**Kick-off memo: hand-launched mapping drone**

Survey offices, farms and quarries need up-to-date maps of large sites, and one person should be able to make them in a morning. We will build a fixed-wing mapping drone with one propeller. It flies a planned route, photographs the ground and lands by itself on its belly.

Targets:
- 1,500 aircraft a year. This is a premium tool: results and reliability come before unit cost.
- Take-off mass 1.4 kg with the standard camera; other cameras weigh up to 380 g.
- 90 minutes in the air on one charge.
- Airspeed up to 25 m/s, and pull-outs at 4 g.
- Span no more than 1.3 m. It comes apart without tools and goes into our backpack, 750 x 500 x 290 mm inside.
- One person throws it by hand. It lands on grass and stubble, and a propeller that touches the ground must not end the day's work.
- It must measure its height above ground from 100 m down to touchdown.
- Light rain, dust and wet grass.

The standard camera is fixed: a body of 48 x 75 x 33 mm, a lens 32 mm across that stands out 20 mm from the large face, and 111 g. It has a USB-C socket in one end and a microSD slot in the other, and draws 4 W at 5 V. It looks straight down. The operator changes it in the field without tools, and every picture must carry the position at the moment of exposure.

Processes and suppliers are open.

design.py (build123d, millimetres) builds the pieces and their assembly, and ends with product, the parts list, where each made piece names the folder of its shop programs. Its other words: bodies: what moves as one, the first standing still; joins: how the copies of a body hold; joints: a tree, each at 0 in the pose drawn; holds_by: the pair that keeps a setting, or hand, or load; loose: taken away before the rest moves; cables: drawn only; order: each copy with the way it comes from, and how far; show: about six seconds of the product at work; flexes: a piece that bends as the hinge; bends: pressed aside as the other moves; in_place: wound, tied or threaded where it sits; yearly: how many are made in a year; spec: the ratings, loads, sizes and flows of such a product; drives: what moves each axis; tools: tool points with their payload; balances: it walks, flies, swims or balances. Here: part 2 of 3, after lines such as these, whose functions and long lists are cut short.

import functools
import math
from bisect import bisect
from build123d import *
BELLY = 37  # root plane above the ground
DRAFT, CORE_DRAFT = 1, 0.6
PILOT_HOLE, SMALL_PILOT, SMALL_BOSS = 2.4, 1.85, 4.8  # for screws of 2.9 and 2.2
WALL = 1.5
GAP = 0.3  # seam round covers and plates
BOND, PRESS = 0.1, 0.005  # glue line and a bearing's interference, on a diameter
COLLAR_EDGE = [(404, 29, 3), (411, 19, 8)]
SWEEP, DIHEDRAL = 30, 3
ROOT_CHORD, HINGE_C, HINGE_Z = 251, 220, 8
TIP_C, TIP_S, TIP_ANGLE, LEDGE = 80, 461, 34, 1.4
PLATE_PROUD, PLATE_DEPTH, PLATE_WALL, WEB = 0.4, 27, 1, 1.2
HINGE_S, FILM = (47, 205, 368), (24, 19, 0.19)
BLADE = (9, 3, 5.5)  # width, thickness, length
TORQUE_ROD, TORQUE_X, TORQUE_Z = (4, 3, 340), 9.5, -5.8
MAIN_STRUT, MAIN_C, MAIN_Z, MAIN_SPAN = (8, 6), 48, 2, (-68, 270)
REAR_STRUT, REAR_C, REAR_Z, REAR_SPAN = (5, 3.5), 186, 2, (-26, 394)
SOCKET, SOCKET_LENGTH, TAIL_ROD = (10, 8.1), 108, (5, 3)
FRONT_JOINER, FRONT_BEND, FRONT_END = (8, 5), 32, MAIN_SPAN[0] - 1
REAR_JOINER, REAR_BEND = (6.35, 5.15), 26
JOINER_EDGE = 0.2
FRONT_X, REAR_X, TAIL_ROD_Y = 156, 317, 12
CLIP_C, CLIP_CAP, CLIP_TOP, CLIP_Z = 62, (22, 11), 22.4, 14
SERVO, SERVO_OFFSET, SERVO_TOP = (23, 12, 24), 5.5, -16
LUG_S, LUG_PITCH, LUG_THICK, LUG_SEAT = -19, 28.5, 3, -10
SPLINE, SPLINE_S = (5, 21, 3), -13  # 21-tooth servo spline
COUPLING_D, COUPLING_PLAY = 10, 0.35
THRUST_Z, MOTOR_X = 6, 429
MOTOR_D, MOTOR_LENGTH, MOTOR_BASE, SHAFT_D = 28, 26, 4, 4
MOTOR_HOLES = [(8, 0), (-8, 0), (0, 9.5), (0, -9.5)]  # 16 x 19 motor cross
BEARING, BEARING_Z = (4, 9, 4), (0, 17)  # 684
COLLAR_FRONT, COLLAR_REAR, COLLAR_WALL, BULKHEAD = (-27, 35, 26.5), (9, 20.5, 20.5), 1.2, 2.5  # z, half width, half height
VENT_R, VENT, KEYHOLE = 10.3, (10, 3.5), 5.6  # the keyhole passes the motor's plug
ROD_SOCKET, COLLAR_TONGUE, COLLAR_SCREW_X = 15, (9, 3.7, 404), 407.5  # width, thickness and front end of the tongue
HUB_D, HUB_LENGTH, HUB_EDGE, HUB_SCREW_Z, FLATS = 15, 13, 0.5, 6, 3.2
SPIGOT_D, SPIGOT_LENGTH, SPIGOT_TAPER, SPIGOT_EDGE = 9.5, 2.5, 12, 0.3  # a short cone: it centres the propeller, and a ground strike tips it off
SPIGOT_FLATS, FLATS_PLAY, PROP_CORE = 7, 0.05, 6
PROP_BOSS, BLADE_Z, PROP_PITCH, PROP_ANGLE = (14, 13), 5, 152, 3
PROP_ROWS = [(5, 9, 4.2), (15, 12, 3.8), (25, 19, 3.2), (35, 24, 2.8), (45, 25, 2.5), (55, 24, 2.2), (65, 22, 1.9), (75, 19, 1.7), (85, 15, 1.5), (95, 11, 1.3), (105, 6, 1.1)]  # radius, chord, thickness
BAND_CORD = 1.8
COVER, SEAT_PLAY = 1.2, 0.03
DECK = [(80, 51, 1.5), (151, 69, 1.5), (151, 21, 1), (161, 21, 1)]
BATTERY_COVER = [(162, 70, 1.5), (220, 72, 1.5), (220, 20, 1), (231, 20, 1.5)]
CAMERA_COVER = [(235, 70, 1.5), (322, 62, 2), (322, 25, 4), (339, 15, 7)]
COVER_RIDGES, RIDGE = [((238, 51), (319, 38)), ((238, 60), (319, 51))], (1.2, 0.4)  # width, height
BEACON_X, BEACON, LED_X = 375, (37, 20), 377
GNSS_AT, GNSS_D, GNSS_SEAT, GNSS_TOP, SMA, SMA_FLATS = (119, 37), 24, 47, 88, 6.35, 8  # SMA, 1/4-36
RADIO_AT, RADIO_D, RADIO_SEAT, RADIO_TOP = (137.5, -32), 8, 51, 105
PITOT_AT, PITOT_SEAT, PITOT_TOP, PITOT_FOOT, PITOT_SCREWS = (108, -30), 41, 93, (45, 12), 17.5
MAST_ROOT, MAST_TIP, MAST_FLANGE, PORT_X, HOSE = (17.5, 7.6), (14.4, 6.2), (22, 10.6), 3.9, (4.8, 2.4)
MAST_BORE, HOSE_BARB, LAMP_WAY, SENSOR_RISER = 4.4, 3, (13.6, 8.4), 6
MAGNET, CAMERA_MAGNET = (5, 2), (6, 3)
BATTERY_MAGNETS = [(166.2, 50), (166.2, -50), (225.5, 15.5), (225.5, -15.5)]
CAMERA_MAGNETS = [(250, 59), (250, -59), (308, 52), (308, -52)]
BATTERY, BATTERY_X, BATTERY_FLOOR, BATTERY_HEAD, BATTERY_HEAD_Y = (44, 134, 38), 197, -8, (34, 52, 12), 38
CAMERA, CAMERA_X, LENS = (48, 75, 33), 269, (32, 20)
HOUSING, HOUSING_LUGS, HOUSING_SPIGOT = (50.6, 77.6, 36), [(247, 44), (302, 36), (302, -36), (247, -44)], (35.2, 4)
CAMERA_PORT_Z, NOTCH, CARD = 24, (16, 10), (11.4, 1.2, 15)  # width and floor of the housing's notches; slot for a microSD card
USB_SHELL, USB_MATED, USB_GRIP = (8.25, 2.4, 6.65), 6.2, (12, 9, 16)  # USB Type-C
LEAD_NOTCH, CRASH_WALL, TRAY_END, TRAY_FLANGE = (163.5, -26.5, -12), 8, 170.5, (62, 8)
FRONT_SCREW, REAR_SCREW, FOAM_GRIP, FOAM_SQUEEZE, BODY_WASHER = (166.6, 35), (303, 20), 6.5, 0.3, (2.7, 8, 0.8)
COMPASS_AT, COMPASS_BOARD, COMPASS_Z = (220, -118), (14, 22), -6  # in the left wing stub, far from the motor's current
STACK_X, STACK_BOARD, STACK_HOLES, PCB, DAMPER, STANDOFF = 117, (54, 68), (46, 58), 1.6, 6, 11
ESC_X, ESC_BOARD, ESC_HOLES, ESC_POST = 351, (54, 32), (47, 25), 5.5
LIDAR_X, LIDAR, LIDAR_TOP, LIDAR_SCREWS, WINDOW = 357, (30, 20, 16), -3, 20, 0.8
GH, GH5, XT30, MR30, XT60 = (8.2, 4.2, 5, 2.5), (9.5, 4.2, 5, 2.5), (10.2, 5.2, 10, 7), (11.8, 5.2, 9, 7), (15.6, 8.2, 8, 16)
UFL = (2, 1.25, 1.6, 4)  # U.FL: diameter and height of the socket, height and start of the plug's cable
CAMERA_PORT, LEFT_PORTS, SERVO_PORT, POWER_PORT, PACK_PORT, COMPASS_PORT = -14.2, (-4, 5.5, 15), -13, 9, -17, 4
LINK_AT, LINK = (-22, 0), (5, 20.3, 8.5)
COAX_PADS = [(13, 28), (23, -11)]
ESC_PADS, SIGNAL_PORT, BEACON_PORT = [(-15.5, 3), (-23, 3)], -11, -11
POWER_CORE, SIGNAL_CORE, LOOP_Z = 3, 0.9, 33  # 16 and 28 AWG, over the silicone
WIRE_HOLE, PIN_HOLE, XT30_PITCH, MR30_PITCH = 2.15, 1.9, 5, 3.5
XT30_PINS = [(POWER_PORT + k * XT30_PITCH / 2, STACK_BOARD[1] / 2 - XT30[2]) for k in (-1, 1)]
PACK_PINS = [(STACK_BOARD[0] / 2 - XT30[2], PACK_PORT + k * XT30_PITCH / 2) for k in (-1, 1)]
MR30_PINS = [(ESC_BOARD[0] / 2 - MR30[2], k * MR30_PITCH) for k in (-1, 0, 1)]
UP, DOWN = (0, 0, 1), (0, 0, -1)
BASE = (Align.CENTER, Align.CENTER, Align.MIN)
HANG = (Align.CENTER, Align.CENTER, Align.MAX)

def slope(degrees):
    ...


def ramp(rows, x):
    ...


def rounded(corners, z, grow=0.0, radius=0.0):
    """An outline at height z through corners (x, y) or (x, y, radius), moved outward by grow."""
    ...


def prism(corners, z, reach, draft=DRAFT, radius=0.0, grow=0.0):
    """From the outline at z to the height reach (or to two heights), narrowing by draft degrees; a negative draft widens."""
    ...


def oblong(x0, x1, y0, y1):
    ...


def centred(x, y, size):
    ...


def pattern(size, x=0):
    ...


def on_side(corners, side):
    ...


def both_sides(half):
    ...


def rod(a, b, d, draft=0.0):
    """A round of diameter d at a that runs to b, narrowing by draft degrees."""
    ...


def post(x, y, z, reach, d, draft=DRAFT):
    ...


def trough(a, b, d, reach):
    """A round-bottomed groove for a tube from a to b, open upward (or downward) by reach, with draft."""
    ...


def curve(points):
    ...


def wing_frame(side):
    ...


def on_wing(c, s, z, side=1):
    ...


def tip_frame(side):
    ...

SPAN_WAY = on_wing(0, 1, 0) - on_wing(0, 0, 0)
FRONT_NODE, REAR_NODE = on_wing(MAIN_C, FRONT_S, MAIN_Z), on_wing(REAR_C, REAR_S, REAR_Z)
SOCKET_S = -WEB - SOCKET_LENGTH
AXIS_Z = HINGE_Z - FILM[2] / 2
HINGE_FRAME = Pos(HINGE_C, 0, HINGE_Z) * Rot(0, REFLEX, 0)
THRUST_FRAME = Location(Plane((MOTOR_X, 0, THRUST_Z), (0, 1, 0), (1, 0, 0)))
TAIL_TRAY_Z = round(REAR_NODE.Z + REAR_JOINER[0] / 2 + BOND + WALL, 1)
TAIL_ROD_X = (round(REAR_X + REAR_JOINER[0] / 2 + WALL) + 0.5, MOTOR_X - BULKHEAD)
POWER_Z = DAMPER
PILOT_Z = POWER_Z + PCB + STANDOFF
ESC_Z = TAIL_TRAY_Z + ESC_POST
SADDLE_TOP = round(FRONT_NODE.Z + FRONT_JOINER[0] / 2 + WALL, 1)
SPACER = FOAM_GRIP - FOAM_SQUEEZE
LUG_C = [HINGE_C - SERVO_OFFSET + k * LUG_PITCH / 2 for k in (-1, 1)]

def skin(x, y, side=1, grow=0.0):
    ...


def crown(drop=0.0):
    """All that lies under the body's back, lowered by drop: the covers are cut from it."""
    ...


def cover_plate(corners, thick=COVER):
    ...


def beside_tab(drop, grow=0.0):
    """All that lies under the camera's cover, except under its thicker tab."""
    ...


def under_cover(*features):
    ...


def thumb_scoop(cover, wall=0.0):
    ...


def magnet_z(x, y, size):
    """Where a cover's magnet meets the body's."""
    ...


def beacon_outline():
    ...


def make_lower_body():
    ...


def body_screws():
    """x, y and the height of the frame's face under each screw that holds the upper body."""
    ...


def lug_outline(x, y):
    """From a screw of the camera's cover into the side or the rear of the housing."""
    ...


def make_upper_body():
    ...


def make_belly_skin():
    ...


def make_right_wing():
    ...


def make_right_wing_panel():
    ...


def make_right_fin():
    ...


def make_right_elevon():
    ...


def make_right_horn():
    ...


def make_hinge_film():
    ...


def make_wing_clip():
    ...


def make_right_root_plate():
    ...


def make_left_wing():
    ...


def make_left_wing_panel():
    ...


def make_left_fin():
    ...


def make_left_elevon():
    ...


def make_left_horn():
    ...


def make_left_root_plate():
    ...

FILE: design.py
# Frame
def joiner_corners(c, z, node, end):
    return [on_wing(c, end, z, -1), Vector(node.X, -node.Y, node.Z), node, on_wing(c, end, z)]


FRONT_CORNERS, REAR_CORNERS = joiner_corners(MAIN_C, MAIN_Z, FRONT_NODE, FRONT_END), joiner_corners(REAR_C, REAR_Z, REAR_NODE, -WEB)


def joiner(size, corners, radius):
    """One tube from wing to wing, whose two bends set sweep and dihedral."""
    with BuildPart() as bent:
        with BuildLine() as path:
            FilletPolyline(*corners, radius=radius)
        with BuildSketch(Plane(corners[0], z_dir=corners[1] - corners[0])):
            Circle(size[0] / 2)
            Circle(size[1] / 2, mode=Mode.SUBTRACT)
        sweep(path=path.line)
        chamfer([end.outer_wire().edge() for end in bent.faces().filter_by(GeomType.PLANE)], JOINER_EDGE)
    return bent.part


def make_front_joiner():
    return joiner(FRONT_JOINER, FRONT_CORNERS, FRONT_BEND)


def make_rear_joiner():
    return joiner(REAR_JOINER, REAR_CORNERS, REAR_BEND)


def saddle(a, b, d, top):
    """A channel under a tray that is bonded over the tube from a to b: its body, and its groove."""
    box = oblong(min(a[0], b[0]), max(a[0], b[0]), min(a[1], b[1]), max(a[1], b[1]))
    half = d / 2 + WALL
    box = [(x + half * k * (a[0] == b[0]), y + half * m * (a[1] == b[1])) for (x, y), k, m in zip(box, (-1, 1, 1, -1), (-1, -1, 1, 1))]
    past = (Vector(b) - Vector(a)).normalized()
    return prism(box, top, a[2] - d / 3), trough(Vector(a) - past * 0.5, Vector(b) + past, d + BOND, -d)


def spacer_boss(x, y, z):
    """Rises through the upper body's foam, so that the screw clamps on plastic: the boss, and its pilot hole."""
    return [post(x, y, z - 1, z + SPACER, SMALL_BOSS), post(x, y, z - 1, z - 3.5, SMALL_BOSS)], post(x, y, z + SPACER + 1, z - 4, SMALL_PILOT, CORE_DRAFT)


def front_saddle():
    half = FRONT_SCREW[1] + 3.5
    return saddle((FRONT_X, -half, FRONT_NODE.Z), (FRONT_X, half, FRONT_NODE.Z), FRONT_JOINER[0], -WALL / 2)


def make_avionics_tray():
    half, rear_half, (flange, depth) = STACK_BOARD[1] / 2 - 0.5, FRONT_SCREW[1] + 3, TRAY_FLANGE
    with BuildPart() as tray:
        with BuildSketch():
            with BuildLine():
                Polyline(*both_sides([(STACK_X - STACK_BOARD[0] / 2 - 1, half), (FRONT_X - 12, half), (FRONT_X - 8, rear_half), (TRAY_END, rear_half)]), close=True)
            make_face()
            fillet(vertices(), 2)
            with Locations((STACK_X, 0)):
                RectangleRounded(STACK_HOLES[0] - 6, STACK_HOLES[1] - 8, 6, mode=Mode.SUBTRACT)
        extrude(amount=-WALL)
        channel, groove = front_saddle()
        add([channel, prism(centred(FRONT_X, 0, (FRONT_JOINER[0] + 2 * WALL, 2 * rear_half + 1)), -WALL / 2, SADDLE_TOP)])
        # a flat flange, ribbed to the saddle, backs the foam ahead of the battery
        add([prism(oblong(TRAY_END - 1.4, TRAY_END - 0.1, -flange / 2, flange / 2), -1, -depth, DRAFT / 2),
             *(prism(oblong(FRONT_X, TRAY_END - 0.7, y - 0.55, y + 0.55), -1, 2 - depth, DRAFT / 2) for y in (-flange / 3, 0, flange / 3))])
        add(groove, mode=Mode.SUBTRACT)
        for x, y in pattern(STACK_HOLES, STACK_X):
            add(post(x, y, -1, -7, 7.6))
            add([post(x, y, 1, -4, 4, 0), post(x, y, -3, -8, 3.2, 0)], mode=Mode.SUBTRACT)
        for boss, pilot in (spacer_boss(*screw) for screw in body_screws()[:2]):
            add(boss)
            add(pilot, mode=Mode.SUBTRACT)
    return tray.part


def collar_tongue():
    """Reaches forward from the collar's bulkhead under the end of the tail tray, where one screw holds it."""
    width, thick, front = COLLAR_TONGUE
    root = Plane((MOTOR_X - BULKHEAD + 0.5, 0, TAIL_TRAY_Z - WALL - thick / 2), (0, 1, 0), (-1, 0, 0))
    return root * prism(centred(0, 0, (width, thick)), 0, root.origin.X - front, DRAFT / 2, 0.6)


def make_tail_tray():
    top, z, half, end = TAIL_TRAY_Z, REAR_NODE.Z, TAIL_ROD_Y + 5, ESC_X + ESC_BOARD[0] / 2 + 2
    arm = COLLAR_TONGUE[0] / 2 - 0.7
    with BuildPart() as tray:
        with BuildSketch(Plane.XY.offset(top)):
            with BuildLine():
                Polyline(*both_sides([(REAR_SCREW[0] - 4, REAR_SCREW[1] + 4), (REAR_X + 5.5, REAR_SCREW[1] + 4), (REAR_X + 5.5, half), (end, half),
                                      (end, arm), (COLLAR_SCREW_X + 4, arm)]), close=True)
            make_face()
            fillet(vertices(), 2)
            with Locations((ESC_X + (ESC_PADS[0][0] + ESC_PADS[1][0]) / 2, ESC_PADS[0][1] - 1)):
                RectangleRounded(13, 9, 3, mode=Mode.SUBTRACT)  # way for the power leads
            with Locations((LIDAR_X, 0)):
                RectangleRounded(LIDAR_SCREWS - 8, 2 * half - 8, 3, mode=Mode.SUBTRACT)
        extrude(amount=-WALL)
        add(post(COLLAR_SCREW_X, 0, top - 1, top - WALL - 0.5, 6))
        add([collar_tongue(), post(COLLAR_SCREW_X, 0, top + 1, top - 3, 2.4, 0)], mode=Mode.SUBTRACT)
        saddles = [saddle((REAR_X, -REAR_SCREW[1] - 2, z), (REAR_X, REAR_SCREW[1] + 2, z), REAR_JOINER[0], top - WALL / 2)]
        saddles += [saddle((x, y, z), (x + ROD_SOCKET, y, z), TAIL_ROD[0], top - WALL / 2) for x in (TAIL_ROD_X[0] + 0.5, end - 2 - ROD_SOCKET) for y in (TAIL_ROD_Y, -TAIL_ROD_Y)]
        add([channel for channel, _ in saddles])
        add([groove for _, groove in saddles], mode=Mode.SUBTRACT)
        for x, y in pattern(ESC_HOLES, ESC_X):
            add(post(x, y, top - 1, ESC_Z, 4.8))
            add(post(x, y, ESC_Z + 1, top - 0.6, 1.75, 0), mode=Mode.SUBTRACT)
        for x in (LIDAR_X - LIDAR_SCREWS / 2, LIDAR_X + LIDAR_SCREWS / 2):
            add(post(x, 0, top - 1, LIDAR_TOP, 5.2))
            add(post(x, 0, top + 1, LIDAR_TOP - 1, 2.3, 0), mode=Mode.SUBTRACT)
        for boss, pilot in (spacer_boss(*screw) for screw in body_screws()[2:]):
            add(boss)
            add(pilot, mode=Mode.SUBTRACT)
    return tray.part


def tube(size, length):
    with BuildPart() as piece:
        with BuildSketch():
            Circle(size[0] / 2)
            Circle(size[1] / 2, mode=Mode.SUBTRACT)
        extrude(amount=length)
        chamfer(piece.edges().filter_by(GeomType.CIRCLE).group_by(SortBy.RADIUS)[-1], 0.3)
    return piece.part


TUBES = {"Main strut": (MAIN_STRUT, MAIN_SPAN[1] - MAIN_SPAN[0]), "Rear strut": (REAR_STRUT, REAR_SPAN[1] - REAR_SPAN[0]), "Torque rod": (TORQUE_ROD[:2], TORQUE_ROD[2]),
         "Socket tube": (SOCKET, SOCKET_LENGTH), "Tail rod": (TAIL_ROD, TAIL_ROD_X[1] - TAIL_ROD_X[0])}


# Elevon drive, along z = s
def spline_outline(grow=0.0):
    d, teeth, _ = SPLINE
    return [Vector(d / 2 + grow - 0.3 * (k % 2), 0).rotate(Axis.Z, 180 * k / teeth) for k in range(2 * teeth)]


def make_servo_case():
    with BuildPart() as case:
        with BuildSketch(Plane.XY.offset(SERVO_TOP)):
            with Locations((-SERVO_OFFSET, 0)):
                RectangleRounded(SERVO[0], SERVO[1], 1)
        extrude(amount=-SERVO[2])
        with BuildSketch(Plane.XY.offset(LUG_S)):
            with Locations((-SERVO_OFFSET, 0)):
                RectangleRounded(LUG_PITCH + 5, SERVO[1] - 3, 2)
                with GridLocations(LUG_PITCH, 0, 2, 1):
                    Circle(1, mode=Mode.SUBTRACT)
        extrude(amount=-LUG_THICK)
        with BuildSketch(Plane.XY.offset(SERVO_TOP)):  # gear tower
            Circle(5.3)
            with Locations((-6, 0)):
                Circle(3)
        extrude(amount=SPLINE_S - 1.2 - SERVO_TOP)
        add(post(0, 0, SPLINE_S, SERVO_TOP - 4, 4.05, 0), mode=Mode.SUBTRACT)
    return case.part


def make_servo_output():
    with BuildPart() as output:
        with BuildSketch(Plane.XY.offset(SPLINE_S)):
            Polygon(*spline_outline(), align=None)
        extrude(amount=SPLINE[2])
        add(post(0, 0, SPLINE_S, SERVO_TOP - 3.9, 4, 0))
        add(post(0, 0, SPLINE_S + SPLINE[2], SERVO_TOP, 2, 0), mode=Mode.SUBTRACT)
    return output.part


def make_coupling():
    end, web = -0.2, SPLINE_S + SPLINE[2]
    with BuildPart() as coupling:
        add(post(0, 0, SPLINE_S, end, COUPLING_D, 0.5))
        chamfer(coupling.edges().filter_by(GeomType.CIRCLE).sort_by(Axis.Z)[0], 0.4)
        with BuildSketch(Plane.XY.offset(SPLINE_S)):
            Polygon(*spline_outline(0.02), align=None)
        extrude(amount=SPLINE[2], mode=Mode.SUBTRACT)
        with BuildSketch(Plane.YZ):  # slot with a lead-in
            half, floor = BLADE[1] / 2, -BLADE[2] - 0.5
            Polygon(*((y, z) for z, y in both_sides([(floor, half - 0.03), (end - 0.7, half + 0.02), (end + 0.1, half + 0.6)])), align=None)
        extrude(amount=COUPLING_D, both=True, mode=Mode.SUBTRACT)
        add([post(0, 0, web + 1.8, end + 1, 4.3, -0.5), post(0, 0, web - 1, web + 3, 2.2, 0)], mode=Mode.SUBTRACT)
    return coupling.part


# Propeller drive, along z = the thrust line
def vent_frames():
    return [Rot(0, 0, angle) * Pos(0, VENT_R) for angle in (-44, 44)]


def collar_side():
    """All that lies behind the foam's end, in the motor's frame."""
    return THRUST_FRAME.inverse() * prism(both_sides([(MOTOR_X + 60, 70, 0), (COLLAR_EDGE[0][0], 70, 0), *COLLAR_EDGE]), -60, 70, 0)


def collar_cone(wall, past):
    (z0, a0, b0), (z1, a1, b1) = COLLAR_FRONT, COLLAR_REAR
    ends = [(z, ramp([(z0, a0), (z1, a1)], z) - wall * 1.05, ramp([(z0, b0), (z1, b1)], z) - wall) for z in (z0 - past, z1 - wall)]
    return Solid.make_loft([Wire([Edge.make_ellipse(a + 0.01, b, Plane.XY.offset(z))]) for z, a, b in ends], ruled=True)


def motor_collar_blank():
    rear, rod_y = COLLAR_REAR[0], REAR_NODE.Z - THRUST_Z
    with BuildPart() as collar:
        add(collar_cone(0, 0))
        fillet(collar.faces().sort_by(Axis.Z)[-1].edges(), 1.2)
        add(collar_side(), mode=Mode.INTERSECT)
        add(collar_cone(COLLAR_WALL, 1), mode=Mode.SUBTRACT)
        add(post(0, 0, -BULKHEAD, rear - 1, MOTOR_D + 6.6, -DRAFT))
        add(post(0, 0, 0, rear + 1, MOTOR_D + 2, -2), mode=Mode.SUBTRACT)
        # two sockets slide on the tail rods, which take the thrust; a web ties the tongue to them
        add([THRUST_FRAME.inverse() * collar_tongue(), prism(oblong(-TAIL_ROD_Y, TAIL_ROD_Y, rod_y - 0.2, rod_y + 1.3), -1, 1 - BULKHEAD - ROD_SOCKET, DRAFT / 2)])
        for x in (TAIL_ROD_Y, -TAIL_ROD_Y):
            mouth = -BULKHEAD - ROD_SOCKET
            add(post(x, rod_y, -1, mouth, 8.2))
            add([post(x, rod_y, -BULKHEAD, mouth - 1, TAIL_ROD[0] + 0.04, -0.5), post(x, rod_y, mouth + 0.5, mouth - 0.1, TAIL_ROD[0] + 0.2, -35)], mode=Mode.SUBTRACT)
        with BuildSketch():
            Circle(3.8)
            with Locations(*MOTOR_HOLES):
                Circle(1.7)
            with Locations(*vent_frames()):
                SlotOverall(*VENT)
            with Locations(vent_frames()[1] * Pos(0, VENT[1] / 2)):
                Rectangle(KEYHOLE, VENT_R + VENT[1] / 2, align=(Align.CENTER, Align.MAX))
        extrude(amount=-BULKHEAD, mode=Mode.SUBTRACT)
    return collar.part


def collar_pilot():
    """Mouth, direction, size and depth of the hole for the collar's screw, in the motor's frame."""
    return (0, TAIL_TRAY_Z - WALL - THRUST_Z, COLLAR_SCREW_X - MOTOR_X), (0, -1, 0), 1.8, COLLAR_TONGUE[1] + 1


def make_motor_collar():
    at, way, d, depth = collar_pilot()
    with BuildPart() as collar:
        add(motor_collar_blank())
        add(rod(at, Vector(at) + Vector(way) * depth, d), mode=Mode.SUBTRACT)
    return collar.part


def make_motor_stator():
    with BuildPart() as stator:
        Cylinder(MOTOR_D / 2, MOTOR_BASE, align=BASE)
        Cylinder(5.6, BEARING_Z[1] + BEARING[2], align=BASE)
        with BuildSketch(Plane.XY.offset(MOTOR_BASE + 2.5)):  # twelve wound poles
            Circle(6.5)
            with PolarLocations(8, 12):
                Rectangle(4.6, 3)
            with PolarLocations(10.4, 12):
                Rectangle(0.9, 4.4)
        extrude(amount=13)
        add([post(0, 0, -1, MOTOR_LENGTH, 7, 0), *(post(0, 0, z, z + BEARING[2], BEARING[1] - 2 * PRESS, 0) for z in BEARING_Z)], mode=Mode.SUBTRACT)
        add([post(x, y, 0, MOTOR_BASE, 3, 0) for x, y in MOTOR_HOLES], mode=Mode.SUBTRACT)
        with BuildSketch():
            with Locations(*vent_frames()):
                SlotOverall(*VENT)
        extrude(amount=MOTOR_BASE, mode=Mode.SUBTRACT)
    return stator.part


def make_motor_rotor():
    r, seat, shaft, ring, end = MOTOR_D / 2, (SHAFT_D + PRESS) / 2, SHAFT_D / 2 - PRESS, BEARING_Z[1] + BEARING[2], MOTOR_LENGTH + HUB_LENGTH - 1
    with BuildPart() as rotor:
        with BuildSketch(Plane.XZ):
            Polygon((0, -2.4), (shaft - 0.3, -2.4), (shaft, -2.1), (shaft, -0.65), (1.6, -0.65), (1.6, 0), (seat, 0), (seat, ring), (2.8, ring), (2.8, ring + 2), (r - 1, ring + 2),
                    (r - 1, MOTOR_BASE + 0.6), (r, MOTOR_BASE + 0.6), (r, MOTOR_LENGTH - 2), (r - 2, MOTOR_LENGTH), (shaft, MOTOR_LENGTH), (shaft, end - 0.4), (shaft - 0.4, end), (0, end), align=None)
        revolve(axis=Axis.Z)
        with BuildSketch(Plane.XY.offset(MOTOR_BASE + 2.5)):  # fourteen magnets
            with PolarLocations(r - 1.6, 14):
                Rectangle(1.8, 4)
        extrude(amount=13)
        with BuildSketch(Plane.XY.offset(MOTOR_LENGTH)):
            with PolarLocations(9.6, 6):
                SlotOverall(6.5, 3.4, rotation=90)
        extrude(amount=-3.1, mode=Mode.SUBTRACT)
        with Locations((0, 0, MOTOR_LENGTH + 2)), GridLocations(0, FLATS + 2, 1, 2):
            Box(SHAFT_D, 2, HUB_LENGTH, align=BASE, mode=Mode.SUBTRACT)
    return rotor.part


def make_bearing_outer_ring():
    r, width = BEARING[1] / 2, BEARING[2]
    return turned((3.7, 0), (r, 0), (r, width), (3.7, width), (3.7, width - 0.3), (2.85, width - 0.3), (2.85, 0.3), (3.7, 0.3))


def make_shaft_clip():
    with BuildPart() as clip:
        with BuildSketch():
            Circle(3.5)
            Circle(1.6, mode=Mode.SUBTRACT)
            with Locations((2.5, 0)):
                Rectangle(5, 2.7, mode=Mode.SUBTRACT)
        extrude(amount=0.6)
    return clip.part


def spigot_radius(z):
    return SPIGOT_D / 2 - z * slope(SPIGOT_TAPER)


def make_propeller_hub():
    edge, end = HUB_EDGE, HUB_LENGTH + SPIGOT_LENGTH
    with BuildPart() as hub:
        with BuildSketch(Plane.XZ):
            Polygon((SHAFT_D / 2, 0), (HUB_D / 2 - edge, 0), (HUB_D / 2, edge), (HUB_D / 2, HUB_LENGTH - edge), (HUB_D / 2 - edge, HUB_LENGTH), (SPIGOT_D / 2, HUB_LENGTH),
                    (spigot_radius(SPIGOT_LENGTH - SPIGOT_EDGE), end - SPIGOT_EDGE), (spigot_radius(SPIGOT_LENGTH) - SPIGOT_EDGE, end), (SHAFT_D / 2, end), align=None)
        revolve(axis=Axis.Z)
        with Locations((0, 0, HUB_LENGTH)), GridLocations(0, SPIGOT_FLATS + SPIGOT_D, 1, 2):  # driving flats
            Box(HUB_D, SPIGOT_D, SPIGOT_LENGTH, align=BASE, mode=Mode.SUBTRACT)
        add(rod((0, -HUB_D, HUB_SCREW_Z), (0, HUB_D, HUB_SCREW_Z), 3), mode=Mode.SUBTRACT)
    return hub.part


def blade_frame(radius):
    """The section of the blade along +x at that radius: its x runs from the leading edge back, its y to the suction face."""
    angle = min(math.atan(PROP_PITCH / (2 * math.pi * radius)), math.radians(min(14 + 1.3 * radius, 37)))
    return Plane((radius, 0, BLADE_Z), (0, -math.cos(angle), math.sin(angle)), (1, 0, 0))


def blade_section(radius, chord, thick):
    frame, shares = blade_frame(radius), [(k / 7) ** 2 for k in range(1, 8)]
    half = [(2.6 * math.sqrt(f) * (1 - f) * (thick - 0.7) + 0.7 * math.tanh(8 * math.sqrt(f))) / 2 for f in shares]
    camber = [0.03 * chord * 4 * f * (1 - f) for f in shares]
    back, face = ([frame.from_local_coords(((f - 0.45) * chord, m + k * h)) for f, h, m in zip(shares, half, camber)] for k in (1, -1))
    points = [*back[::-1], frame.from_local_coords((-0.45 * chord, 0)), *face]
    return Wire([curve(points), Edge.make_line(points[-1], points[0])])


def make_propeller():
    d, length = PROP_BOSS
    with BuildPart() as propeller:
        with BuildSketch(Plane.YZ):
            Polygon((0, 0), (d / 2 - BLADE_Z * slope(DRAFT), 0), (d / 2, BLADE_Z), (d / 2 - (length - BLADE_Z) * slope(DRAFT), length), (0, length), align=None)
        revolve(axis=Axis.Z)
        fillet(propeller.edges().filter_by(GeomType.CIRCLE).sort_by(Axis.Z)[-1], 1.5)
        with PolarLocations(0, 2):
            add(Solid.make_loft([blade_section(*row) for row in PROP_ROWS]))
        # the socket seats on the hub's cone and face at once, and its flats take the torque
        floor = SPIGOT_LENGTH + GAP
        cone = post(0, 0, 0, floor, SPIGOT_D, SPIGOT_TAPER) + post(0, 0, 0, 1, SPIGOT_D + 2 * SPIGOT_EDGE, 45)
        add(cone & prism(centred(0, 0, (HUB_D, SPIGOT_FLATS + FLATS_PLAY)), floor, -1, -DRAFT / 2), mode=Mode.SUBTRACT)
        add(post(0, 0, 0, length - 2, PROP_CORE, 0.5), mode=Mode.SUBTRACT)
    return propeller.part


def band(hook, strand):
    """A rubber ring, hooked under both hub screws at radius hook and stretched over the propeller's boss in two strands."""
    cord, top = BAND_CORD / 2, HUB_LENGTH + PROP_BOSS[1]
    wrap, shoulder = 1.5 + cord, math.sqrt((PROP_BOSS[0] / 2) ** 2 - (strand - cord) ** 2) + cord
    half = [(strand, 0, top + cord), (strand, shoulder, top + cord), (strand, hook, HUB_LENGTH), (wrap, hook, HUB_SCREW_Z + 1.5), (wrap, hook, HUB_SCREW_Z - wrap)]
    half = half[1:] + [(-x, y, z) for x, y, z in half[:0:-1]]
    with BuildPart() as loop:
        with BuildLine() as path:
            FilletPolyline(*half, *((-x, -y, z) for x, y, z in half), radius=wrap - 0.1, close=True)
        with BuildSketch(Plane(path.line @ 0, z_dir=path.line % 0)):
            Circle(cord)
        sweep(path=path.line)
    return loop.part


def make_inner_band():
    return band(HUB_D / 2 + BAND_CORD / 2, 1.6)


def make_outer_band():
    return band(HUB_D / 2 + 1.6 * BAND_CORD, 3.6)


# Deck, masts and covers
def pitot_outline():
    return centred(*PITOT_AT, PITOT_FOOT)


def pitot_screws():
    return [(PITOT_AT[0] + k * PITOT_SCREWS, PITOT_AT[1]) for k in (-1, 1)]


def make_deck():
    with BuildPart() as deck:
        add(cover_plate(both_sides(DECK)))
        add(thumb_scoop(DECK), mode=Mode.SUBTRACT)
        add(under_cover(post(*GNSS_AT, GNSS_SEAT - WALL, 60, GNSS_D + 3.4, -DRAFT), post(*RADIO_AT, RADIO_SEAT - WALL, 60, RADIO_D + 3.6, -DRAFT),
                        prism(pitot_outline(), PITOT_SEAT - WALL, 60, -DRAFT, 1, WALL)))
        add([post(x, y, PITOT_SEAT - 1, PITOT_SEAT - 6.5, 5) for x, y in pitot_screws()])
        add(post(*GNSS_AT, GNSS_SEAT - 1, GNSS_SEAT - WALL - 2, 12))
        with BuildSketch(Plane.XY.offset(GNSS_SEAT - WALL)):  # keeps the jack from turning with the antenna
            with Locations(GNSS_AT):
                RegularPolygon(SMA_FLATS / 2 + BOND, 6, major_radius=False)
        extrude(amount=-3, mode=Mode.SUBTRACT)
        add([post(*GNSS_AT, GNSS_SEAT, 60, GNSS_D + 0.4, -DRAFT), post(*RADIO_AT, RADIO_SEAT, 60, RADIO_D + 0.3, -DRAFT),
             prism(pitot_outline(), PITOT_SEAT, 60, -DRAFT, 1, 0.1)], mode=Mode.SUBTRACT)
        add([post(*GNSS_AT, GNSS_SEAT + 1, GNSS_SEAT - 3, SMA + 0.2, 0), post(*RADIO_AT, RADIO_SEAT + 1, RADIO_SEAT - 3, 5.3, 0),
             prism(centred(*PITOT_AT, LAMP_WAY), PITOT_SEAT + 1, PITOT_SEAT - 3, 0, 2.5),
             *(post(x, y, PITOT_SEAT + 1, PITOT_SEAT - 5.6, 1.75, 0) for x, y in pitot_screws())], mode=Mode.SUBTRACT)
    return deck.part


def mast(grow=0.0):
    ends = [(MAST_ROOT, PITOT_SEAT + 1), (MAST_TIP, PITOT_TOP)]
    return Solid.make_loft([rounded(centred(*PITOT_AT, size), z, grow, size[1] / 2 - 0.3) for size, z in ends], ruled=True)


def pitot_holes():
    """Mouth, direction, size and depth of the ram inlet and the static ports."""
    x, y = PITOT_AT
    return [((x - MAST_ROOT[0] / 2, y, PITOT_TOP - 6), (1, 0, 0), 1.5, MAST_ROOT[0] / 2 - PORT_X), ((x + PORT_X, y - MAST_ROOT[1] / 2, PITOT_TOP - 10), (0, 1, 0), 1, MAST_ROOT[1] + 1)]


def pitot_mast_blank():
    with BuildPart() as probe:
        add(mast())
        fillet(probe.faces().sort_by(Axis.Z)[-1].edges(), 1.5)
        add(prism(centred(*PITOT_AT, MAST_FLANGE), PITOT_SEAT, PITOT_SEAT + WALL, 0, 2))  # bedded in silicone grease against the rain in its well
        for x in (PITOT_AT[0] - PORT_X, PITOT_AT[0] + PORT_X):  # ram and static passage, which squeeze the hoses' ends
            add([post(x, PITOT_AT[1], PITOT_SEAT, PITOT_TOP - 2.5, MAST_BORE, 0.5), post(x, PITOT_AT[1], PITOT_SEAT, PITOT_SEAT + 1.4, HOSE[0] + 1, 30)], mode=Mode.SUBTRACT)
    return probe.part


def make_pitot_mast():
    with BuildPart() as probe:
        add(pitot_mast_blank())
        add([rod(at, Vector(at) + Vector(way) * depth, d) for at, way, d, depth in pitot_holes()], mode=Mode.SUBTRACT)
    return probe.part


def make_pitot_foot():
    with BuildPart() as foot:
        add((prism(pitot_outline(), 20, 70, 0, 1) & crown()) - crown(COVER))
        add(under_cover(prism(centred(*PITOT_AT, (MAST_ROOT[0] + 2.8, MAST_ROOT[1] + 2.8)), PITOT_SEAT + WALL, 60, -DRAFT, 4.5),
                        *(post(x, y, PITOT_SEAT, 60, 7.6, -DRAFT) for x, y in pitot_screws())))
        add(mast(0.1), mode=Mode.SUBTRACT)
        for x, y in pitot_screws():
            add([post(x, y, PITOT_SEAT + WALL, 60, 5.2, -DRAFT), post(x, y, PITOT_SEAT - 1, PITOT_SEAT + 3, 2.4, 0)], mode=Mode.SUBTRACT)
    return foot.part


def magnet_cups(places, size):
    seats = [(x, y, magnet_z(x, y, size)) for x, y in places]
    return under_cover(*(post(x, y, z, 60, size[0] + 2.4, -DRAFT) for x, y, z in seats)), [post(x, y, z - 1, z + size[1], size[0] + BOND, 0) for x, y, z in seats]

def make_battery_cover():
    top = BATTERY_FLOOR + BATTERY[2]
    with BuildPart() as cover:
        add(cover_plate(both_sides(BATTERY_COVER)))
        add(thumb_scoop(BATTERY_COVER), mode=Mode.SUBTRACT)
        ribs = [prism(centred(BATTERY_X, y, (BATTERY[0] - 14, 1)), z + GAP, 60, -0.5) for y, z in ((BATTERY_HEAD_Y, top + BATTERY_HEAD[2]), (-BATTERY_HEAD_Y, top))]
        add(under_cover(*ribs))  # hold the pack down
        cups, seats = magnet_cups(BATTERY_MAGNETS, MAGNET)
        add(cups)
        add(seats, mode=Mode.SUBTRACT)
    return cover.part


def make_camera_cover():
    seat = HOUSING[2]
    with BuildPart() as cover:
        add(cover_plate(both_sides(CAMERA_COVER), WALL))
        add(beside_tab(COVER), mode=Mode.SUBTRACT)
        for (x0, y0), (x1, y1) in COVER_RIDGES:
            strip = [(x0, y0 - RIDGE[0] / 2), (x1, y1 - RIDGE[0] / 2), (x1, y1 + RIDGE[0] / 2), (x0, y0 + RIDGE[0] / 2)]
            add([(prism(on_side(strip, side), 20, 70, 0) & crown(-RIDGE[1])) - crown(COVER / 2) for side in (1, -1)])
        add(under_cover(*(prism(centred(CAMERA_X, y, (CAMERA[0] - 8, 1)), WALL + CAMERA[2], 60, -0.5) for y in (-24, 24))))  # hold the camera down
        cups, seats = magnet_cups(CAMERA_MAGNETS, CAMERA_MAGNET)
        add(cups + under_cover(*(post(x, y, seat, 60, 9, -DRAFT) for x, y in HOUSING_LUGS)))
        add(seats, mode=Mode.SUBTRACT)
        for x, y in HOUSING_LUGS:
            add([post(x, y, seat + WALL, 60, 6.4, -DRAFT), post(x, y, seat - 1, seat + 3, 3.2, 0)], mode=Mode.SUBTRACT)
    return cover.part


def housing_notches():
    """In the left end for the plug, and in the right one for the memory card."""
    return [prism(centred(CAMERA_X, side * HOUSING[1] / 2, (NOTCH[0], 8)), NOTCH[1], HOUSING[2] + 1, -3 * DRAFT) for side in (1, -1)]


def make_camera_housing():
    top, outline = HOUSING[2], centred(CAMERA_X, 0, HOUSING)
    with BuildPart() as housing:
        add(prism(outline, 0, top, -DRAFT, 4))
        fillet(housing.faces().sort_by(Axis.Z)[0].edges(), 1.5)
        add(post(CAMERA_X, 0, 0, -HOUSING_SPIGOT[1], HOUSING_SPIGOT[0], 4 * DRAFT))  # finds the hole in the lower body
        for x, y in HOUSING_LUGS:
            add(prism(lug_outline(x, y), top, top - 2, 0, 3))
            add(post(x, y, top - 1, top - 10, 6.2))
            add(post(x, y, top + 1, top - 9, PILOT_HOLE, CORE_DRAFT), mode=Mode.SUBTRACT)
        add(prism(outline, WALL, top + 1, -DRAFT, 4, -COVER), mode=Mode.SUBTRACT)
        add([post(CAMERA_X, 0, WALL + 1, -HOUSING_SPIGOT[1] - 1, LENS[0] + 0.3, -DRAFT / 2), *housing_notches()], mode=Mode.SUBTRACT)
    return housing.part


def led_z():
    return round(skin(LED_X, 0) - 7.4, 1)


def make_beacon_cap():
    with BuildPart() as cap:
        add(cover_plate(beacon_outline()))
        add(under_cover(post(LED_X, 0, led_z() + 1, 50, 7.6, -DRAFT)))
        add(post(LED_X, 0, led_z(), 50, 5 + BOND, -0.5), mode=Mode.SUBTRACT)
    return cap.part


def make_antenna_cap():
    with BuildPart() as cap:
        Cylinder(GNSS_D / 2 - 1.2, 0.5, align=BASE)
    return cap.part


def make_lidar_window():
    with BuildPart() as window:
        with BuildSketch():
            RectangleRounded(LIDAR[0], LIDAR[1], 2)
        extrude(amount=WINDOW)
    return window.part


# Circuit boards
def board(size, holes=(), d=0.0, wires=(), pins=()):
    with BuildPart() as laminate:
        with BuildSketch():
            RectangleRounded(*size, 2)
            for at, hole in [*((at, d) for at in holes), *((at, WIRE_HOLE) for at in wires), *((at, PIN_HOLE) for at in pins)]:
                with Locations(at):
                    Circle(hole / 2, mode=Mode.SUBTRACT)
        extrude(amount=PCB)
    return laminate.part


def make_power_board():
    return board(STACK_BOARD, pattern(STACK_HOLES), 3.2, pins=XT30_PINS + PACK_PINS)


def make_autopilot_board():
    return board(STACK_BOARD, pattern(STACK_HOLES), 3.2)


def make_motor_controller():
    return board(ESC_BOARD, pattern(ESC_HOLES), 2.4, ESC_PADS, MR30_PINS)


def make_compass_board():
    return board(COMPASS_BOARD)


# Bought units
def turned(*profile):
    with BuildPart() as piece:
        with BuildSketch(Plane.XZ):
            Polygon(*profile, align=None)
        revolve(axis=Axis.Z)
    return piece.part


def make_battery():
    head_y = BATTERY_HEAD_Y - BATTERY_HEAD[1] / 2
    with BuildPart() as pack:
        Box(*BATTERY, align=BASE)
        with Locations((0, BATTERY_HEAD_Y, BATTERY[2])):
            Box(*BATTERY_HEAD, align=BASE)
        fillet(pack.edges().filter_by(Axis.Z), 3)
        chamfer(pack.faces().sort_by(Axis.Z)[0].edges(), 1)
        with BuildSketch(Plane((0, head_y, BATTERY[2] + BATTERY_HEAD[2] / 2), z_dir=(0, 1, 0), x_dir=(-1, 0, 0))):  # XT60 socket
            add(keyed((XT60[0] - 0.06, XT60[1] - 0.06)))
        extrude(amount=XT60[2] - 1, mode=Mode.SUBTRACT)
        with Locations((0, head_y - 5, BATTERY[2] + BATTERY_HEAD[2])):  # pull tab
            Box(22, 12, 1, align=HANG)
    return pack.part


def make_camera():
    with BuildPart() as camera:
        Box(*CAMERA, align=BASE)
        fillet(camera.edges().filter_by(Axis.Z), 3)
        Cylinder(LENS[0] / 2, LENS[1], align=HANG)
        chamfer(camera.faces().sort_by(Axis.Z)[0].edges(), 1)
        add(post(0, 0, -LENS[1] - 1, 3 - LENS[1], LENS[0] - 4, 45), mode=Mode.SUBTRACT)
        with BuildSketch(Plane((0, -CAMERA[1] / 2, CAMERA_PORT_Z - WALL), (-1, 0, 0), (0, 1, 0))):  # USB-C socket
            SlotOverall(USB_SHELL[0] - 0.04, USB_SHELL[1] - 0.04)
        extrude(amount=USB_MATED, mode=Mode.SUBTRACT)
        with BuildSketch(Plane((0, CAMERA[1] / 2, CAMERA_PORT_Z - WALL), (1, 0, 0), (0, -1, 0))):  # card slot
            Rectangle(CARD[0], CARD[1])
        extrude(amount=CARD[2], mode=Mode.SUBTRACT)
    return camera.part


def make_camera_plug():  # right-angle USB-C plug, its tip at the origin facing +y
    with BuildPart() as plug:
        with Locations((0, -USB_SHELL[2] - USB_GRIP[1] / 2, 4)):
            Box(*USB_GRIP, align=HANG)
        fillet(plug.edges().filter_by(Axis.Y), 2)
        with BuildSketch(Plane.XZ):
            SlotOverall(USB_SHELL[0], USB_SHELL[1])
        extrude(amount=USB_SHELL[2])
        chamfer(plug.faces().sort_by(Axis.Y)[-1].edges(), 0.3)
    return plug.part


def make_lidar():
    with BuildPart() as lidar:
        Box(*LIDAR, align=HANG)
        fillet(lidar.edges().filter_by(Axis.Z), 2)
        for k in (-1, 1):
            add([post(k * 6, 0, -LIDAR[2], 1.5 - LIDAR[2], 10, 0), post(k * LIDAR_SCREWS / 2, 0, 0, -6, 2, 0)], mode=Mode.SUBTRACT)
    return lidar.part


def make_gnss_antenna():
    r, height = GNSS_D / 2, GNSS_TOP - GNSS_SEAT
    return turned((SMA / 2, 0), (r, 0), (r, height - 0.8), (r - 0.8, height), (r - 1.1, height), (r - 1.1, height - 0.4), (0, height - 0.4), (0, 7.5), (SMA / 2, 7.5))


def make_sma_jack():
    with BuildPart() as jack:
        with BuildSketch():
            RegularPolygon(SMA_FLATS / 2, 6, major_radius=False)
        extrude(amount=-2)
        Cylinder(SMA / 2, WALL + 6.5, align=BASE)
        Cylinder(1.6, 6, align=HANG)
    return jack.part


def make_radio_antenna():
    height, knob = RADIO_TOP - RADIO_SEAT, 3.3
    with BuildPart() as whip:
        add(turned((0, -6), (2.5, -6), (2.5, 0), (RADIO_D / 2, 0), (2.5, height - knob), (0, height - knob)))
        with Locations((0, 0, height - knob)):
            Sphere(knob)
    return whip.part


def make_beacon_led():
    with BuildPart() as lamp:
        Cylinder(2.5, 8.6, align=BASE)
        fillet(lamp.edges().sort_by(Axis.Z)[-1], 2.4)
        Cylinder(2.9, 1, align=BASE)
        Box(3, 0.5, 4, align=HANG)
    return lamp.part


def make_pressure_sensor():
    with BuildPart() as sensor:
        Box(14, 7, 5, align=BASE)
        Box(10.2, 2.5, SENSOR_RISER, align=HANG)
        for k in (-1, 1):
            add([post(k * PORT_X, 0, 4, 10, HOSE[1], 0), post(k * PORT_X, 0, 7.5, 10, HOSE_BARB, 10)])
            add(post(k * PORT_X, 0, 3, 10, 1.2, 0), mode=Mode.SUBTRACT)
    return sensor.part


def keyed(size, side=1):
    """The polarised section of a plug's nose, with its cut corners on that side: the minus pole of an XT plug."""
    w, h = size[0] / 2 - 0.7, size[1] / 2 - 0.7
    return Face(Wire.make_polygon([(side * x, side * y) for x, y in ((-w, -h), (w - h / 2, -h), (w, -h / 2), (w, h / 2), (w - h / 2, h), (-w, h))]))


def socket(size, side=1):
    """A board's socket on z = 0, its mouth at the origin facing +y."""
    with BuildPart() as shell:
        Box(size[0], size[2], size[1], align=(Align.CENTER, Align.MAX, Align.MIN))
        with BuildSketch(Plane.XZ.shift_origin((0, 0, size[1] / 2))):
            add(keyed(size, side))
        extrude(amount=size[2] - 1, mode=Mode.SUBTRACT)
    return shell.part


def plug(size, side=1):
    with BuildPart() as body:
        Box(size[0], size[3], size[1], align=(Align.CENTER, Align.MIN, Align.MIN))
        chamfer(body.edges().filter_by(Axis.Y), 0.5)
        with BuildSketch(Plane.XZ.shift_origin((0, 0, size[1] / 2))):
            add(keyed(size, side))
        extrude(amount=size[2] - 1.2)
    return body.part


def link_pins():
    return [post(x, y, 2.5, STANDOFF - 2.5, 0.8, 0) for x in (-1.27, 1.27) for y in (2.54 * (k - 3.5) for k in range(8))]


def make_stack_socket():
    with BuildPart() as strip:
        Box(*LINK, align=BASE)
        add(link_pins(), mode=Mode.SUBTRACT)
    return strip.part


def make_stack_header():
    with BuildPart() as strip:
        with Locations((0, 0, STANDOFF)):
            Box(LINK[0], LINK[1], STANDOFF - LINK[2], align=HANG)
        add(link_pins())
    return strip.part


def make_coax_socket():
    with BuildPart() as jack:
        Box(2.6, 2.6, 0.35, align=BASE)
        Cylinder(UFL[0] / 2, UFL[1], align=BASE)
    return jack.part


def make_coax_plug():
    with BuildPart() as cap:
        add(post(0, 0, 0.35, 2.4, 2.9, 0))
        add(rod((0, 0, UFL[2]), (-UFL[3], 0, UFL[2]), 1.4))
        Cylinder(UFL[0] / 2, UFL[1], align=BASE, mode=Mode.SUBTRACT)
    return cap.part


def disc(d, height):
    return turned((0, 0), (d / 2, 0), (d / 2, height), (0, height))


def make_damper():
    return turned((0, -4), (1.5, -4), (1.5, 0), (3.5, 0), (3.5, 1), (2.8, DAMPER / 2), (3.5, DAMPER - 1), (3.5, DAMPER), (1.5, DAMPER), (1.5, DAMPER + 6), (0, DAMPER + 6))


def hexagon(flats, bore, height):
    with BuildPart() as nut:
        with BuildSketch():
            RegularPolygon(flats / 2, 6, major_radius=False)
            Circle(bore / 2, mode=Mode.SUBTRACT)
        extrude(amount=height)
    return nut.part


def ring(bore, outside, z0, z1):
    return turned((bore / 2, z0), (outside / 2, z0), (outside / 2, z1), (bore / 2, z1))


def pan_screw(d, length, head, height, point):
    tip = [(d / 10, -length), (d / 2, 0.8 * d - length)] if point else [(0.38 * d, -length), (d / 2, 0.12 * d - length)]
    with BuildPart() as screw:
        add(turned((0, -length), *tip, (d / 2, 0), (head / 2, 0), (head / 2, height * 0.55), (head / 3, height), (0, height)))
        with BuildSketch(Plane.XY.offset(height)):
            Rectangle(head / 2, d / 5)
            Rectangle(d / 5, head / 2)
        extrude(amount=-height / 2, mode=Mode.SUBTRACT)
    return screw.part


def cap_screw(length):
    with BuildPart() as screw:
        add(turned((0, -length), (1.15, -length), (1.5, 0.36 - length), (1.5, 0), (2.75, 0), (2.75, 2.7), (2.5, 3), (0, 3)))
        with BuildSketch(Plane.XY.offset(3)):
            RegularPolygon(1.25, 6, major_radius=False)
        extrude(amount=-1.65, mode=Mode.SUBTRACT)
    return screw.part


# Places
AIRCRAFT = Pos(0, 0, BELLY)
SIDES = (-1, 1)  # left, right
THRUST = AIRCRAFT * THRUST_FRAME
SPINNER = THRUST * Rot(0, 0, PROP_ANGLE)
HUB = SPINNER * Pos(0, 0, MOTOR_LENGTH)
POWER_TOP = AIRCRAFT * Pos(STACK_X, 0, POWER_Z + PCB)
PILOT_TOP = AIRCRAFT * Pos(STACK_X, 0, PILOT_Z + PCB)
ESC_TOP = AIRCRAFT * Pos(ESC_X, 0, ESC_Z + PCB)
COMPASS_TOP = AIRCRAFT * Pos(*COMPASS_AT, COMPASS_Z + PCB)
FLIP, ABOUT = Rot(180, 0, 0), Rot(0, 0, 180)
GH_PORTS = [*(POWER_TOP * Pos(x, -STACK_BOARD[1] / 2) * ABOUT for x in LEFT_PORTS), POWER_TOP * Pos(SERVO_PORT, STACK_BOARD[1] / 2),
            ESC_TOP * Pos(SIGNAL_PORT, -ESC_BOARD[1] / 2) * ABOUT, ESC_TOP * Pos(BEACON_PORT, ESC_BOARD[1] / 2),
            PILOT_TOP * Pos(COMPASS_PORT, -STACK_BOARD[1] / 2) * ABOUT, COMPASS_TOP * Pos(0, COMPASS_BOARD[1] / 2)]
GH5_PORT = POWER_TOP * Pos(CAMERA_PORT, -STACK_BOARD[1] / 2) * ABOUT
XT30_PORTS = [POWER_TOP * Pos(POWER_PORT, STACK_BOARD[1] / 2), POWER_TOP * Pos(STACK_BOARD[0] / 2, PACK_PORT) * Rot(0, 0, -90)]
USB_PORT = AIRCRAFT * Pos(CAMERA_X, USB_MATED - CAMERA[1] / 2, CAMERA_PORT_Z)
MR30_PORT = ESC_TOP * Pos(ESC_BOARD[0] / 2, 0) * Rot(0, 0, -90)
XT60_PORT = AIRCRAFT * Pos(BATTERY_X, BATTERY_HEAD_Y - BATTERY_HEAD[1] / 2, BATTERY_FLOOR + BATTERY[2] + (BATTERY_HEAD[2] - XT60[1]) / 2) * ABOUT
SENSOR_Z = PILOT_Z + PCB + SENSOR_RISER
HOSE_Z = (SENSOR_Z + 5, PITOT_SEAT + 5)


def wing(side):
    return AIRCRAFT * wing_frame(side)


def hinge(side):
    return wing(side) * HINGE_FRAME


def spanwise(side, c, s, z):
    """A place whose z runs out along the span."""
    return Location(Plane((c, side * s, z), (1, 0, 0), (0, side, 0)))


def servo(side):
    return wing(side) * spanwise(side, HINGE_C, 0, AXIS_Z)


def output(side):
    return hinge(side) * spanwise(side, 0, 0, -FILM[2] / 2)


def span_way(side, sign=1):
    return [sign * SPAN_WAY.X, sign * side * SPAN_WAY.Y, sign * SPAN_WAY.Z]


if __name__ == "__main__":
    main_strut, rear_strut, torque_rod, socket_tube, tail_rod = (tube(*size) for size in TUBES.values())
    film, clip, coax_socket, coax_plug = make_hinge_film(), make_wing_clip(), make_coax_socket(), make_coax_plug()
    servo_case, servo_output, coupling, damper = make_servo_case(), make_servo_output(), make_coupling(), make_damper()
    outer_ring, inner_ring = make_bearing_outer_ring(), ring(BEARING[0], 5.6, 0, BEARING[2])
    magnet, camera_magnet, washer, insert = disc(*MAGNET), disc(*CAMERA_MAGNET), ring(*BODY_WASHER[:2], 0, BODY_WASHER[2]), ring(3, 4, -4, 0)
    hose, standoff, gh_socket, gh_plug = ring(HOSE[1], HOSE[0], *HOSE_Z), hexagon(5, 3, STANDOFF), socket(GH), plug(GH)
    xt30_socket, xt30_plug = socket(XT30, -1), plug(XT30, -1)
    large_screw, body_screw, short_screw = pan_screw(2.9, 9.5, 5.5, 2.4, True), pan_screw(2.2, 9.5, 4.2, 1.8, True), pan_screw(2.2, 6.5, 4.2, 1.8, True)
    coupling_screw, long_screw, stack_screw = pan_screw(2, 6, 4, 1.6, False), pan_screw(2, 12, 4, 1.6, False), pan_screw(3, 6, 5.6, 2.4, False)
    motor_screw, hub_screw = cap_screw(6), cap_screw(10)
    assembly = Compound(children=[
        AIRCRAFT * make_lower_body(),  # Lower body-1
        AIRCRAFT * make_upper_body(),  # Upper body-1
        AIRCRAFT * make_belly_skin(),  # Belly skin-1
        wing(-1) * make_left_root_plate(),  # Left root plate-1
        wing(1) * make_right_root_plate(),  # Right root plate-1
        wing(-1) * make_left_wing(),  # Left wing-1
        wing(1) * make_right_wing(),  # Right wing-1
        wing(-1) * make_left_wing_panel(),  # Left wing panel-1
        wing(1) * make_right_wing_panel(),  # Right wing panel-1
        wing(-1) * tip_frame(-1) * Pos(0, 0, LEDGE) * make_left_fin(),  # Left fin-1
        wing(1) * tip_frame(1) * Pos(0, 0, LEDGE) * make_right_fin(),  # Right fin-1
        hinge(-1) * make_left_elevon(),  # Left elevon-1
        hinge(1) * make_right_elevon(),  # Right elevon-1
        hinge(-1) * make_left_horn(),  # Left horn-1
        hinge(1) * make_right_horn(),  # Right horn-1
        *[hinge(side) * Pos(0, side * s, -FILM[2]) * Rot(0, 0, side * SWEEP) * film for side in SIDES for s in HINGE_S],  # Hinge film
        *[hinge(side) * spanwise(side, TORQUE_X, 4, TORQUE_Z) * torque_rod for side in SIDES],  # Torque rod
        *[wing(side) * spanwise(side, MAIN_C, MAIN_SPAN[0], MAIN_Z) * main_strut for side in SIDES],  # Main strut
        *[wing(side) * spanwise(side, REAR_C, REAR_SPAN[0], REAR_Z) * rear_strut for side in SIDES],  # Rear strut
        *[wing(side) * Pos(CLIP_C, 0, CLIP_Z) * Rot(0, 0, 90 - 90 * side) * clip for side in SIDES],  # Wing clip
        *[wing(side) * spanwise(side, MAIN_C, SOCKET_S, MAIN_Z) * socket_tube for side in SIDES],  # Socket tube
        AIRCRAFT * make_front_joiner(),  # Front joiner-1
        AIRCRAFT * make_rear_joiner(),  # Rear joiner-1
        *[AIRCRAFT * Pos(TAIL_ROD_X[0], side * TAIL_ROD_Y, REAR_NODE.Z) * Rot(0, 90, 0) * tail_rod for side in SIDES],  # Tail rod
        AIRCRAFT * make_avionics_tray(),  # Avionics tray-1
        AIRCRAFT * make_tail_tray(),  # Tail tray-1
        *[AIRCRAFT * Pos(x, y, z + SPACER) * washer for x, y, z in body_screws()],  # Body washer
        *[AIRCRAFT * Pos(x, y, z + SPACER + BODY_WASHER[2]) * body_screw for x, y, z in body_screws()],  # Body screw
        *[servo(side) * servo_case for side in SIDES],  # Servo case
        *[output(side) * servo_output for side in SIDES],  # Servo output
        *[servo(side) * Pos(c - HINGE_C, 0, LUG_SEAT) * long_screw for side in SIDES for c in LUG_C],  # Servo screw
        *[output(side) * coupling for side in SIDES],  # Coupling
        *[output(side) * Pos(0, 0, SPLINE_S + SPLINE[2] + 1.8) * coupling_screw for side in SIDES],  # Coupling screw
        THRUST * make_motor_collar(),  # Motor collar-1
        AIRCRAFT * Pos(COLLAR_SCREW_X, 0, TAIL_TRAY_Z) * body_screw,  # Collar screw-1
        THRUST * make_motor_stator(),  # Motor stator-1
        SPINNER * make_motor_rotor(),  # Motor rotor-1
        *[THRUST * Pos(0, 0, z) * outer_ring for z in BEARING_Z],  # Bearing outer ring
        *[SPINNER * Pos(0, 0, z) * inner_ring for z in BEARING_Z],  # Bearing inner ring
        SPINNER * Pos(0, 0, -0.6) * make_shaft_clip(),  # Shaft clip-1
        *[THRUST * Pos(x, y, -BULKHEAD) * FLIP * motor_screw for x, y in MOTOR_HOLES],  # Motor screw
        HUB * make_propeller_hub(),  # Propeller hub-1
        *[HUB * Pos(0, side * (FLATS / 2 + 10), HUB_SCREW_Z) * Rot(-90 * side, 0, 0) * hub_screw for side in SIDES],  # Hub screw
        HUB * Pos(0, 0, HUB_LENGTH) * make_propeller(),  # Propeller-1
        HUB * make_inner_band(),  # Inner band-1
        HUB * make_outer_band(),  # Outer band-1
        *[AIRCRAFT * Pos(x, y) * insert for x, y in pattern(STACK_HOLES, STACK_X)],  # Tray insert
        *[AIRCRAFT * Pos(x, y) * damper for x, y in pattern(STACK_HOLES, STACK_X)],  # Damper
        POWER_TOP * Pos(0, 0, -PCB) * make_power_board(),  # Power board-1
        *[POWER_TOP * Pos(x, y) * standoff for x, y in pattern(STACK_HOLES)],  # Standoff
        POWER_TOP * Pos(*LINK_AT) * make_stack_socket(),  # Stack socket-1
        POWER_TOP * Pos(*LINK_AT) * make_stack_header(),  # Stack header-1
        PILOT_TOP * Pos(0, 0, -PCB) * make_autopilot_board(),  # Autopilot board-1
        *[PILOT_TOP * Pos(x, y) * stack_screw for x, y in pattern(STACK_HOLES)],  # Stack screw
        AIRCRAFT * Pos(*PITOT_AT, SENSOR_Z) * make_pressure_sensor(),  # Pressure sensor-1
        *[PILOT_TOP * Pos(*pad) * coax_socket for pad in COAX_PADS],  # Coax socket
        *[PILOT_TOP * Pos(*pad) * coax_plug for pad in COAX_PADS],  # Coax plug
        COMPASS_TOP * Pos(0, 0, -PCB) * make_compass_board(),  # Compass board-1
        *[AIRCRAFT * Pos(PITOT_AT[0] + k * PORT_X, PITOT_AT[1]) * hose for k in SIDES],  # Pitot hose
        ESC_TOP * Pos(0, 0, -PCB) * make_motor_controller(),  # Motor controller-1
        *[ESC_TOP * Pos(x, y) * short_screw for x, y in pattern(ESC_HOLES)],  # Controller screw
        *[port * gh_socket for port in GH_PORTS],  # Signal socket
        *[port * gh_plug for port in GH_PORTS],  # Signal plug
        GH5_PORT * socket(GH5),  # Payload socket-1
        GH5_PORT * plug(GH5),  # Payload plug-1
        *[port * xt30_socket for port in XT30_PORTS],  # Power socket
        *[port * xt30_plug for port in XT30_PORTS],  # Power plug
        MR30_PORT * socket(MR30),  # Motor socket-1
        MR30_PORT * plug(MR30),  # Motor plug-1
        AIRCRAFT * Pos(LIDAR_X, 0, LIDAR_TOP) * make_lidar(),  # Lidar-1
        *[AIRCRAFT * Pos(LIDAR_X + k * LIDAR_SCREWS / 2, 0, TAIL_TRAY_Z) * long_screw for k in SIDES],  # Lidar screw
        AIRCRAFT * Pos(LIDAR_X, 0, LIDAR_TOP - LIDAR[2] - WINDOW) * make_lidar_window(),  # Lidar window-1
        AIRCRAFT * make_deck(),  # Deck-1
        AIRCRAFT * make_pitot_mast(),  # Pitot mast-1
        AIRCRAFT * make_pitot_foot(),  # Pitot foot-1
        *[AIRCRAFT * Pos(x, y, PITOT_SEAT + WALL) * short_screw for x, y in pitot_screws()],  # Pitot screw
        AIRCRAFT * Pos(*GNSS_AT, GNSS_SEAT - WALL) * make_sma_jack(),  # Antenna jack-1
        AIRCRAFT * Pos(*GNSS_AT, GNSS_SEAT) * make_gnss_antenna(),  # GNSS antenna-1
        AIRCRAFT * Pos(*GNSS_AT, GNSS_TOP - 0.4) * make_antenna_cap(),  # Antenna cap-1
        AIRCRAFT * Pos(*RADIO_AT, RADIO_SEAT) * make_radio_antenna(),  # Radio antenna-1
        AIRCRAFT * Pos(*RADIO_AT, RADIO_SEAT - WALL - 2.5) * hexagon(8, 5, 2.5),  # Antenna nut-1
        AIRCRAFT * make_beacon_cap(),  # Beacon cap-1
        AIRCRAFT * Pos(LED_X, 0, led_z()) * make_beacon_led(),  # Beacon lamp-1
        AIRCRAFT * Pos(BATTERY_X, 0, BATTERY_FLOOR) * make_battery(),  # Battery-1
        XT60_PORT * plug(XT60),  # Battery plug-1
        AIRCRAFT * make_battery_cover(),  # Battery cover-1
        AIRCRAFT * make_camera_cover(),  # Camera cover-1
        AIRCRAFT * make_camera_housing(),  # Camera housing-1
        AIRCRAFT * Pos(CAMERA_X, 0, WALL) * make_camera(),  # Camera-1
        *[AIRCRAFT * Pos(x, y, HOUSING[2] + WALL) * large_screw for x, y in HOUSING_LUGS],  # Camera screw
        USB_PORT * make_camera_plug(),  # Camera plug-1
        *[AIRCRAFT * Pos(x, y, magnet_z(x, y, MAGNET)) * magnet for x, y in BATTERY_MAGNETS],  # Cover magnet
        *[AIRCRAFT * Pos(x, y, magnet_z(x, y, MAGNET)) * FLIP * magnet for x, y in BATTERY_MAGNETS],  # Body magnet
        *[AIRCRAFT * Pos(x, y, magnet_z(x, y, CAMERA_MAGNET)) * camera_magnet for x, y in CAMERA_MAGNETS],  # Camera magnet
        *[AIRCRAFT * Pos(x, y, magnet_z(x, y, CAMERA_MAGNET)) * FLIP * camera_magnet for x, y in CAMERA_MAGNETS],  # Bay magnet
    ])


def made(name, material, finish, **more):
    return {name: {"folder": name.lower().replace(" ", "_"), "material": material, "finish": finish, **more}}


def bought(name, what, finish=None, grams=None, **more):
    return {name: {"bought": what, **({"finish": finish, "grams": grams} if finish else {}), **more}}


def thread(male, d, pitch, z0, z1, x=0, y=0):
    return {"male": male, "d": d, "pitch": pitch, "from": [x, y, z0], "to": [x, y, z1]}


def copies(name, *numbers):
    return [f"{name}-{n}" for n in numbers]


def put(names, way=UP, travel=30, **more):
    return {"put": [names] if isinstance(names, str) else names, "from": list(way), "travel": travel, **more}


def group(name, first, steps, way=UP, travel=80):
    return [{"group": name, "steps": [{"put": [first]}, *steps]}, put("@" + name, way, travel)]


def route(d, points):
    """Places and directions along corners in the aircraft's frame, each rounded to a little over three diameters."""
    at, through = [Vector(p) + Vector(0, 0, BELLY) for p in points], []
    ways = [(b - a).normalized() for a, b in zip(at, at[1:])]
    through.append((at[0], ways[0]))
    for corner, a, b in zip(at[1:], ways, ways[1:]):
        run = max(3.1 * d * slope(a.get_angle(b) / 2), d)
        through += [(corner - a * run, a), (corner + b * run, b)]
    through.append((at[-1], ways[-1]))
    return [p for p, q in zip(through, [(Vector(), None), *through]) if (p[0] - q[0]).length > 0.8]


def core(d, finish, through, end="airframe"):
    bodies = [*["airframe"] * (len(through) - 1), end]
    return {"d": d, "finish": finish, "through": [[body, list(p), list(way)] for body, (p, way) in zip(bodies, through)]}


def lead(d, finish, *points):
    return core(d, finish, route(d, points))


def loom(colours, *points, end="airframe"):
    """Thin cores side by side round one route."""
    across, through, spread = Vector(1, 0, 0), [], 0.53 * SIGNAL_CORE / math.sin(math.pi / len(colours))
    for at, way in route(2 * SIGNAL_CORE, points):
        if through and (turn := through[-1][1].cross(way)).length > 1e-6:
            across = across.rotate(Axis((0, 0, 0), turn), through[-1][1].get_angle(way))
        through.append((at, way, across))
    return [core(SIGNAL_CORE, f"{colour} rubber", [(at + across.rotate(Axis((0, 0, 0), way), 360 * k / len(colours)) * spread, way) for at, way, across in through], end)
            for k, colour in enumerate(colours)]


def outlet(port, size, across=0):
    """Where a wire leaves a plug."""
    return (port * Pos(across, size[3], size[1] / 2 - BELLY)).position
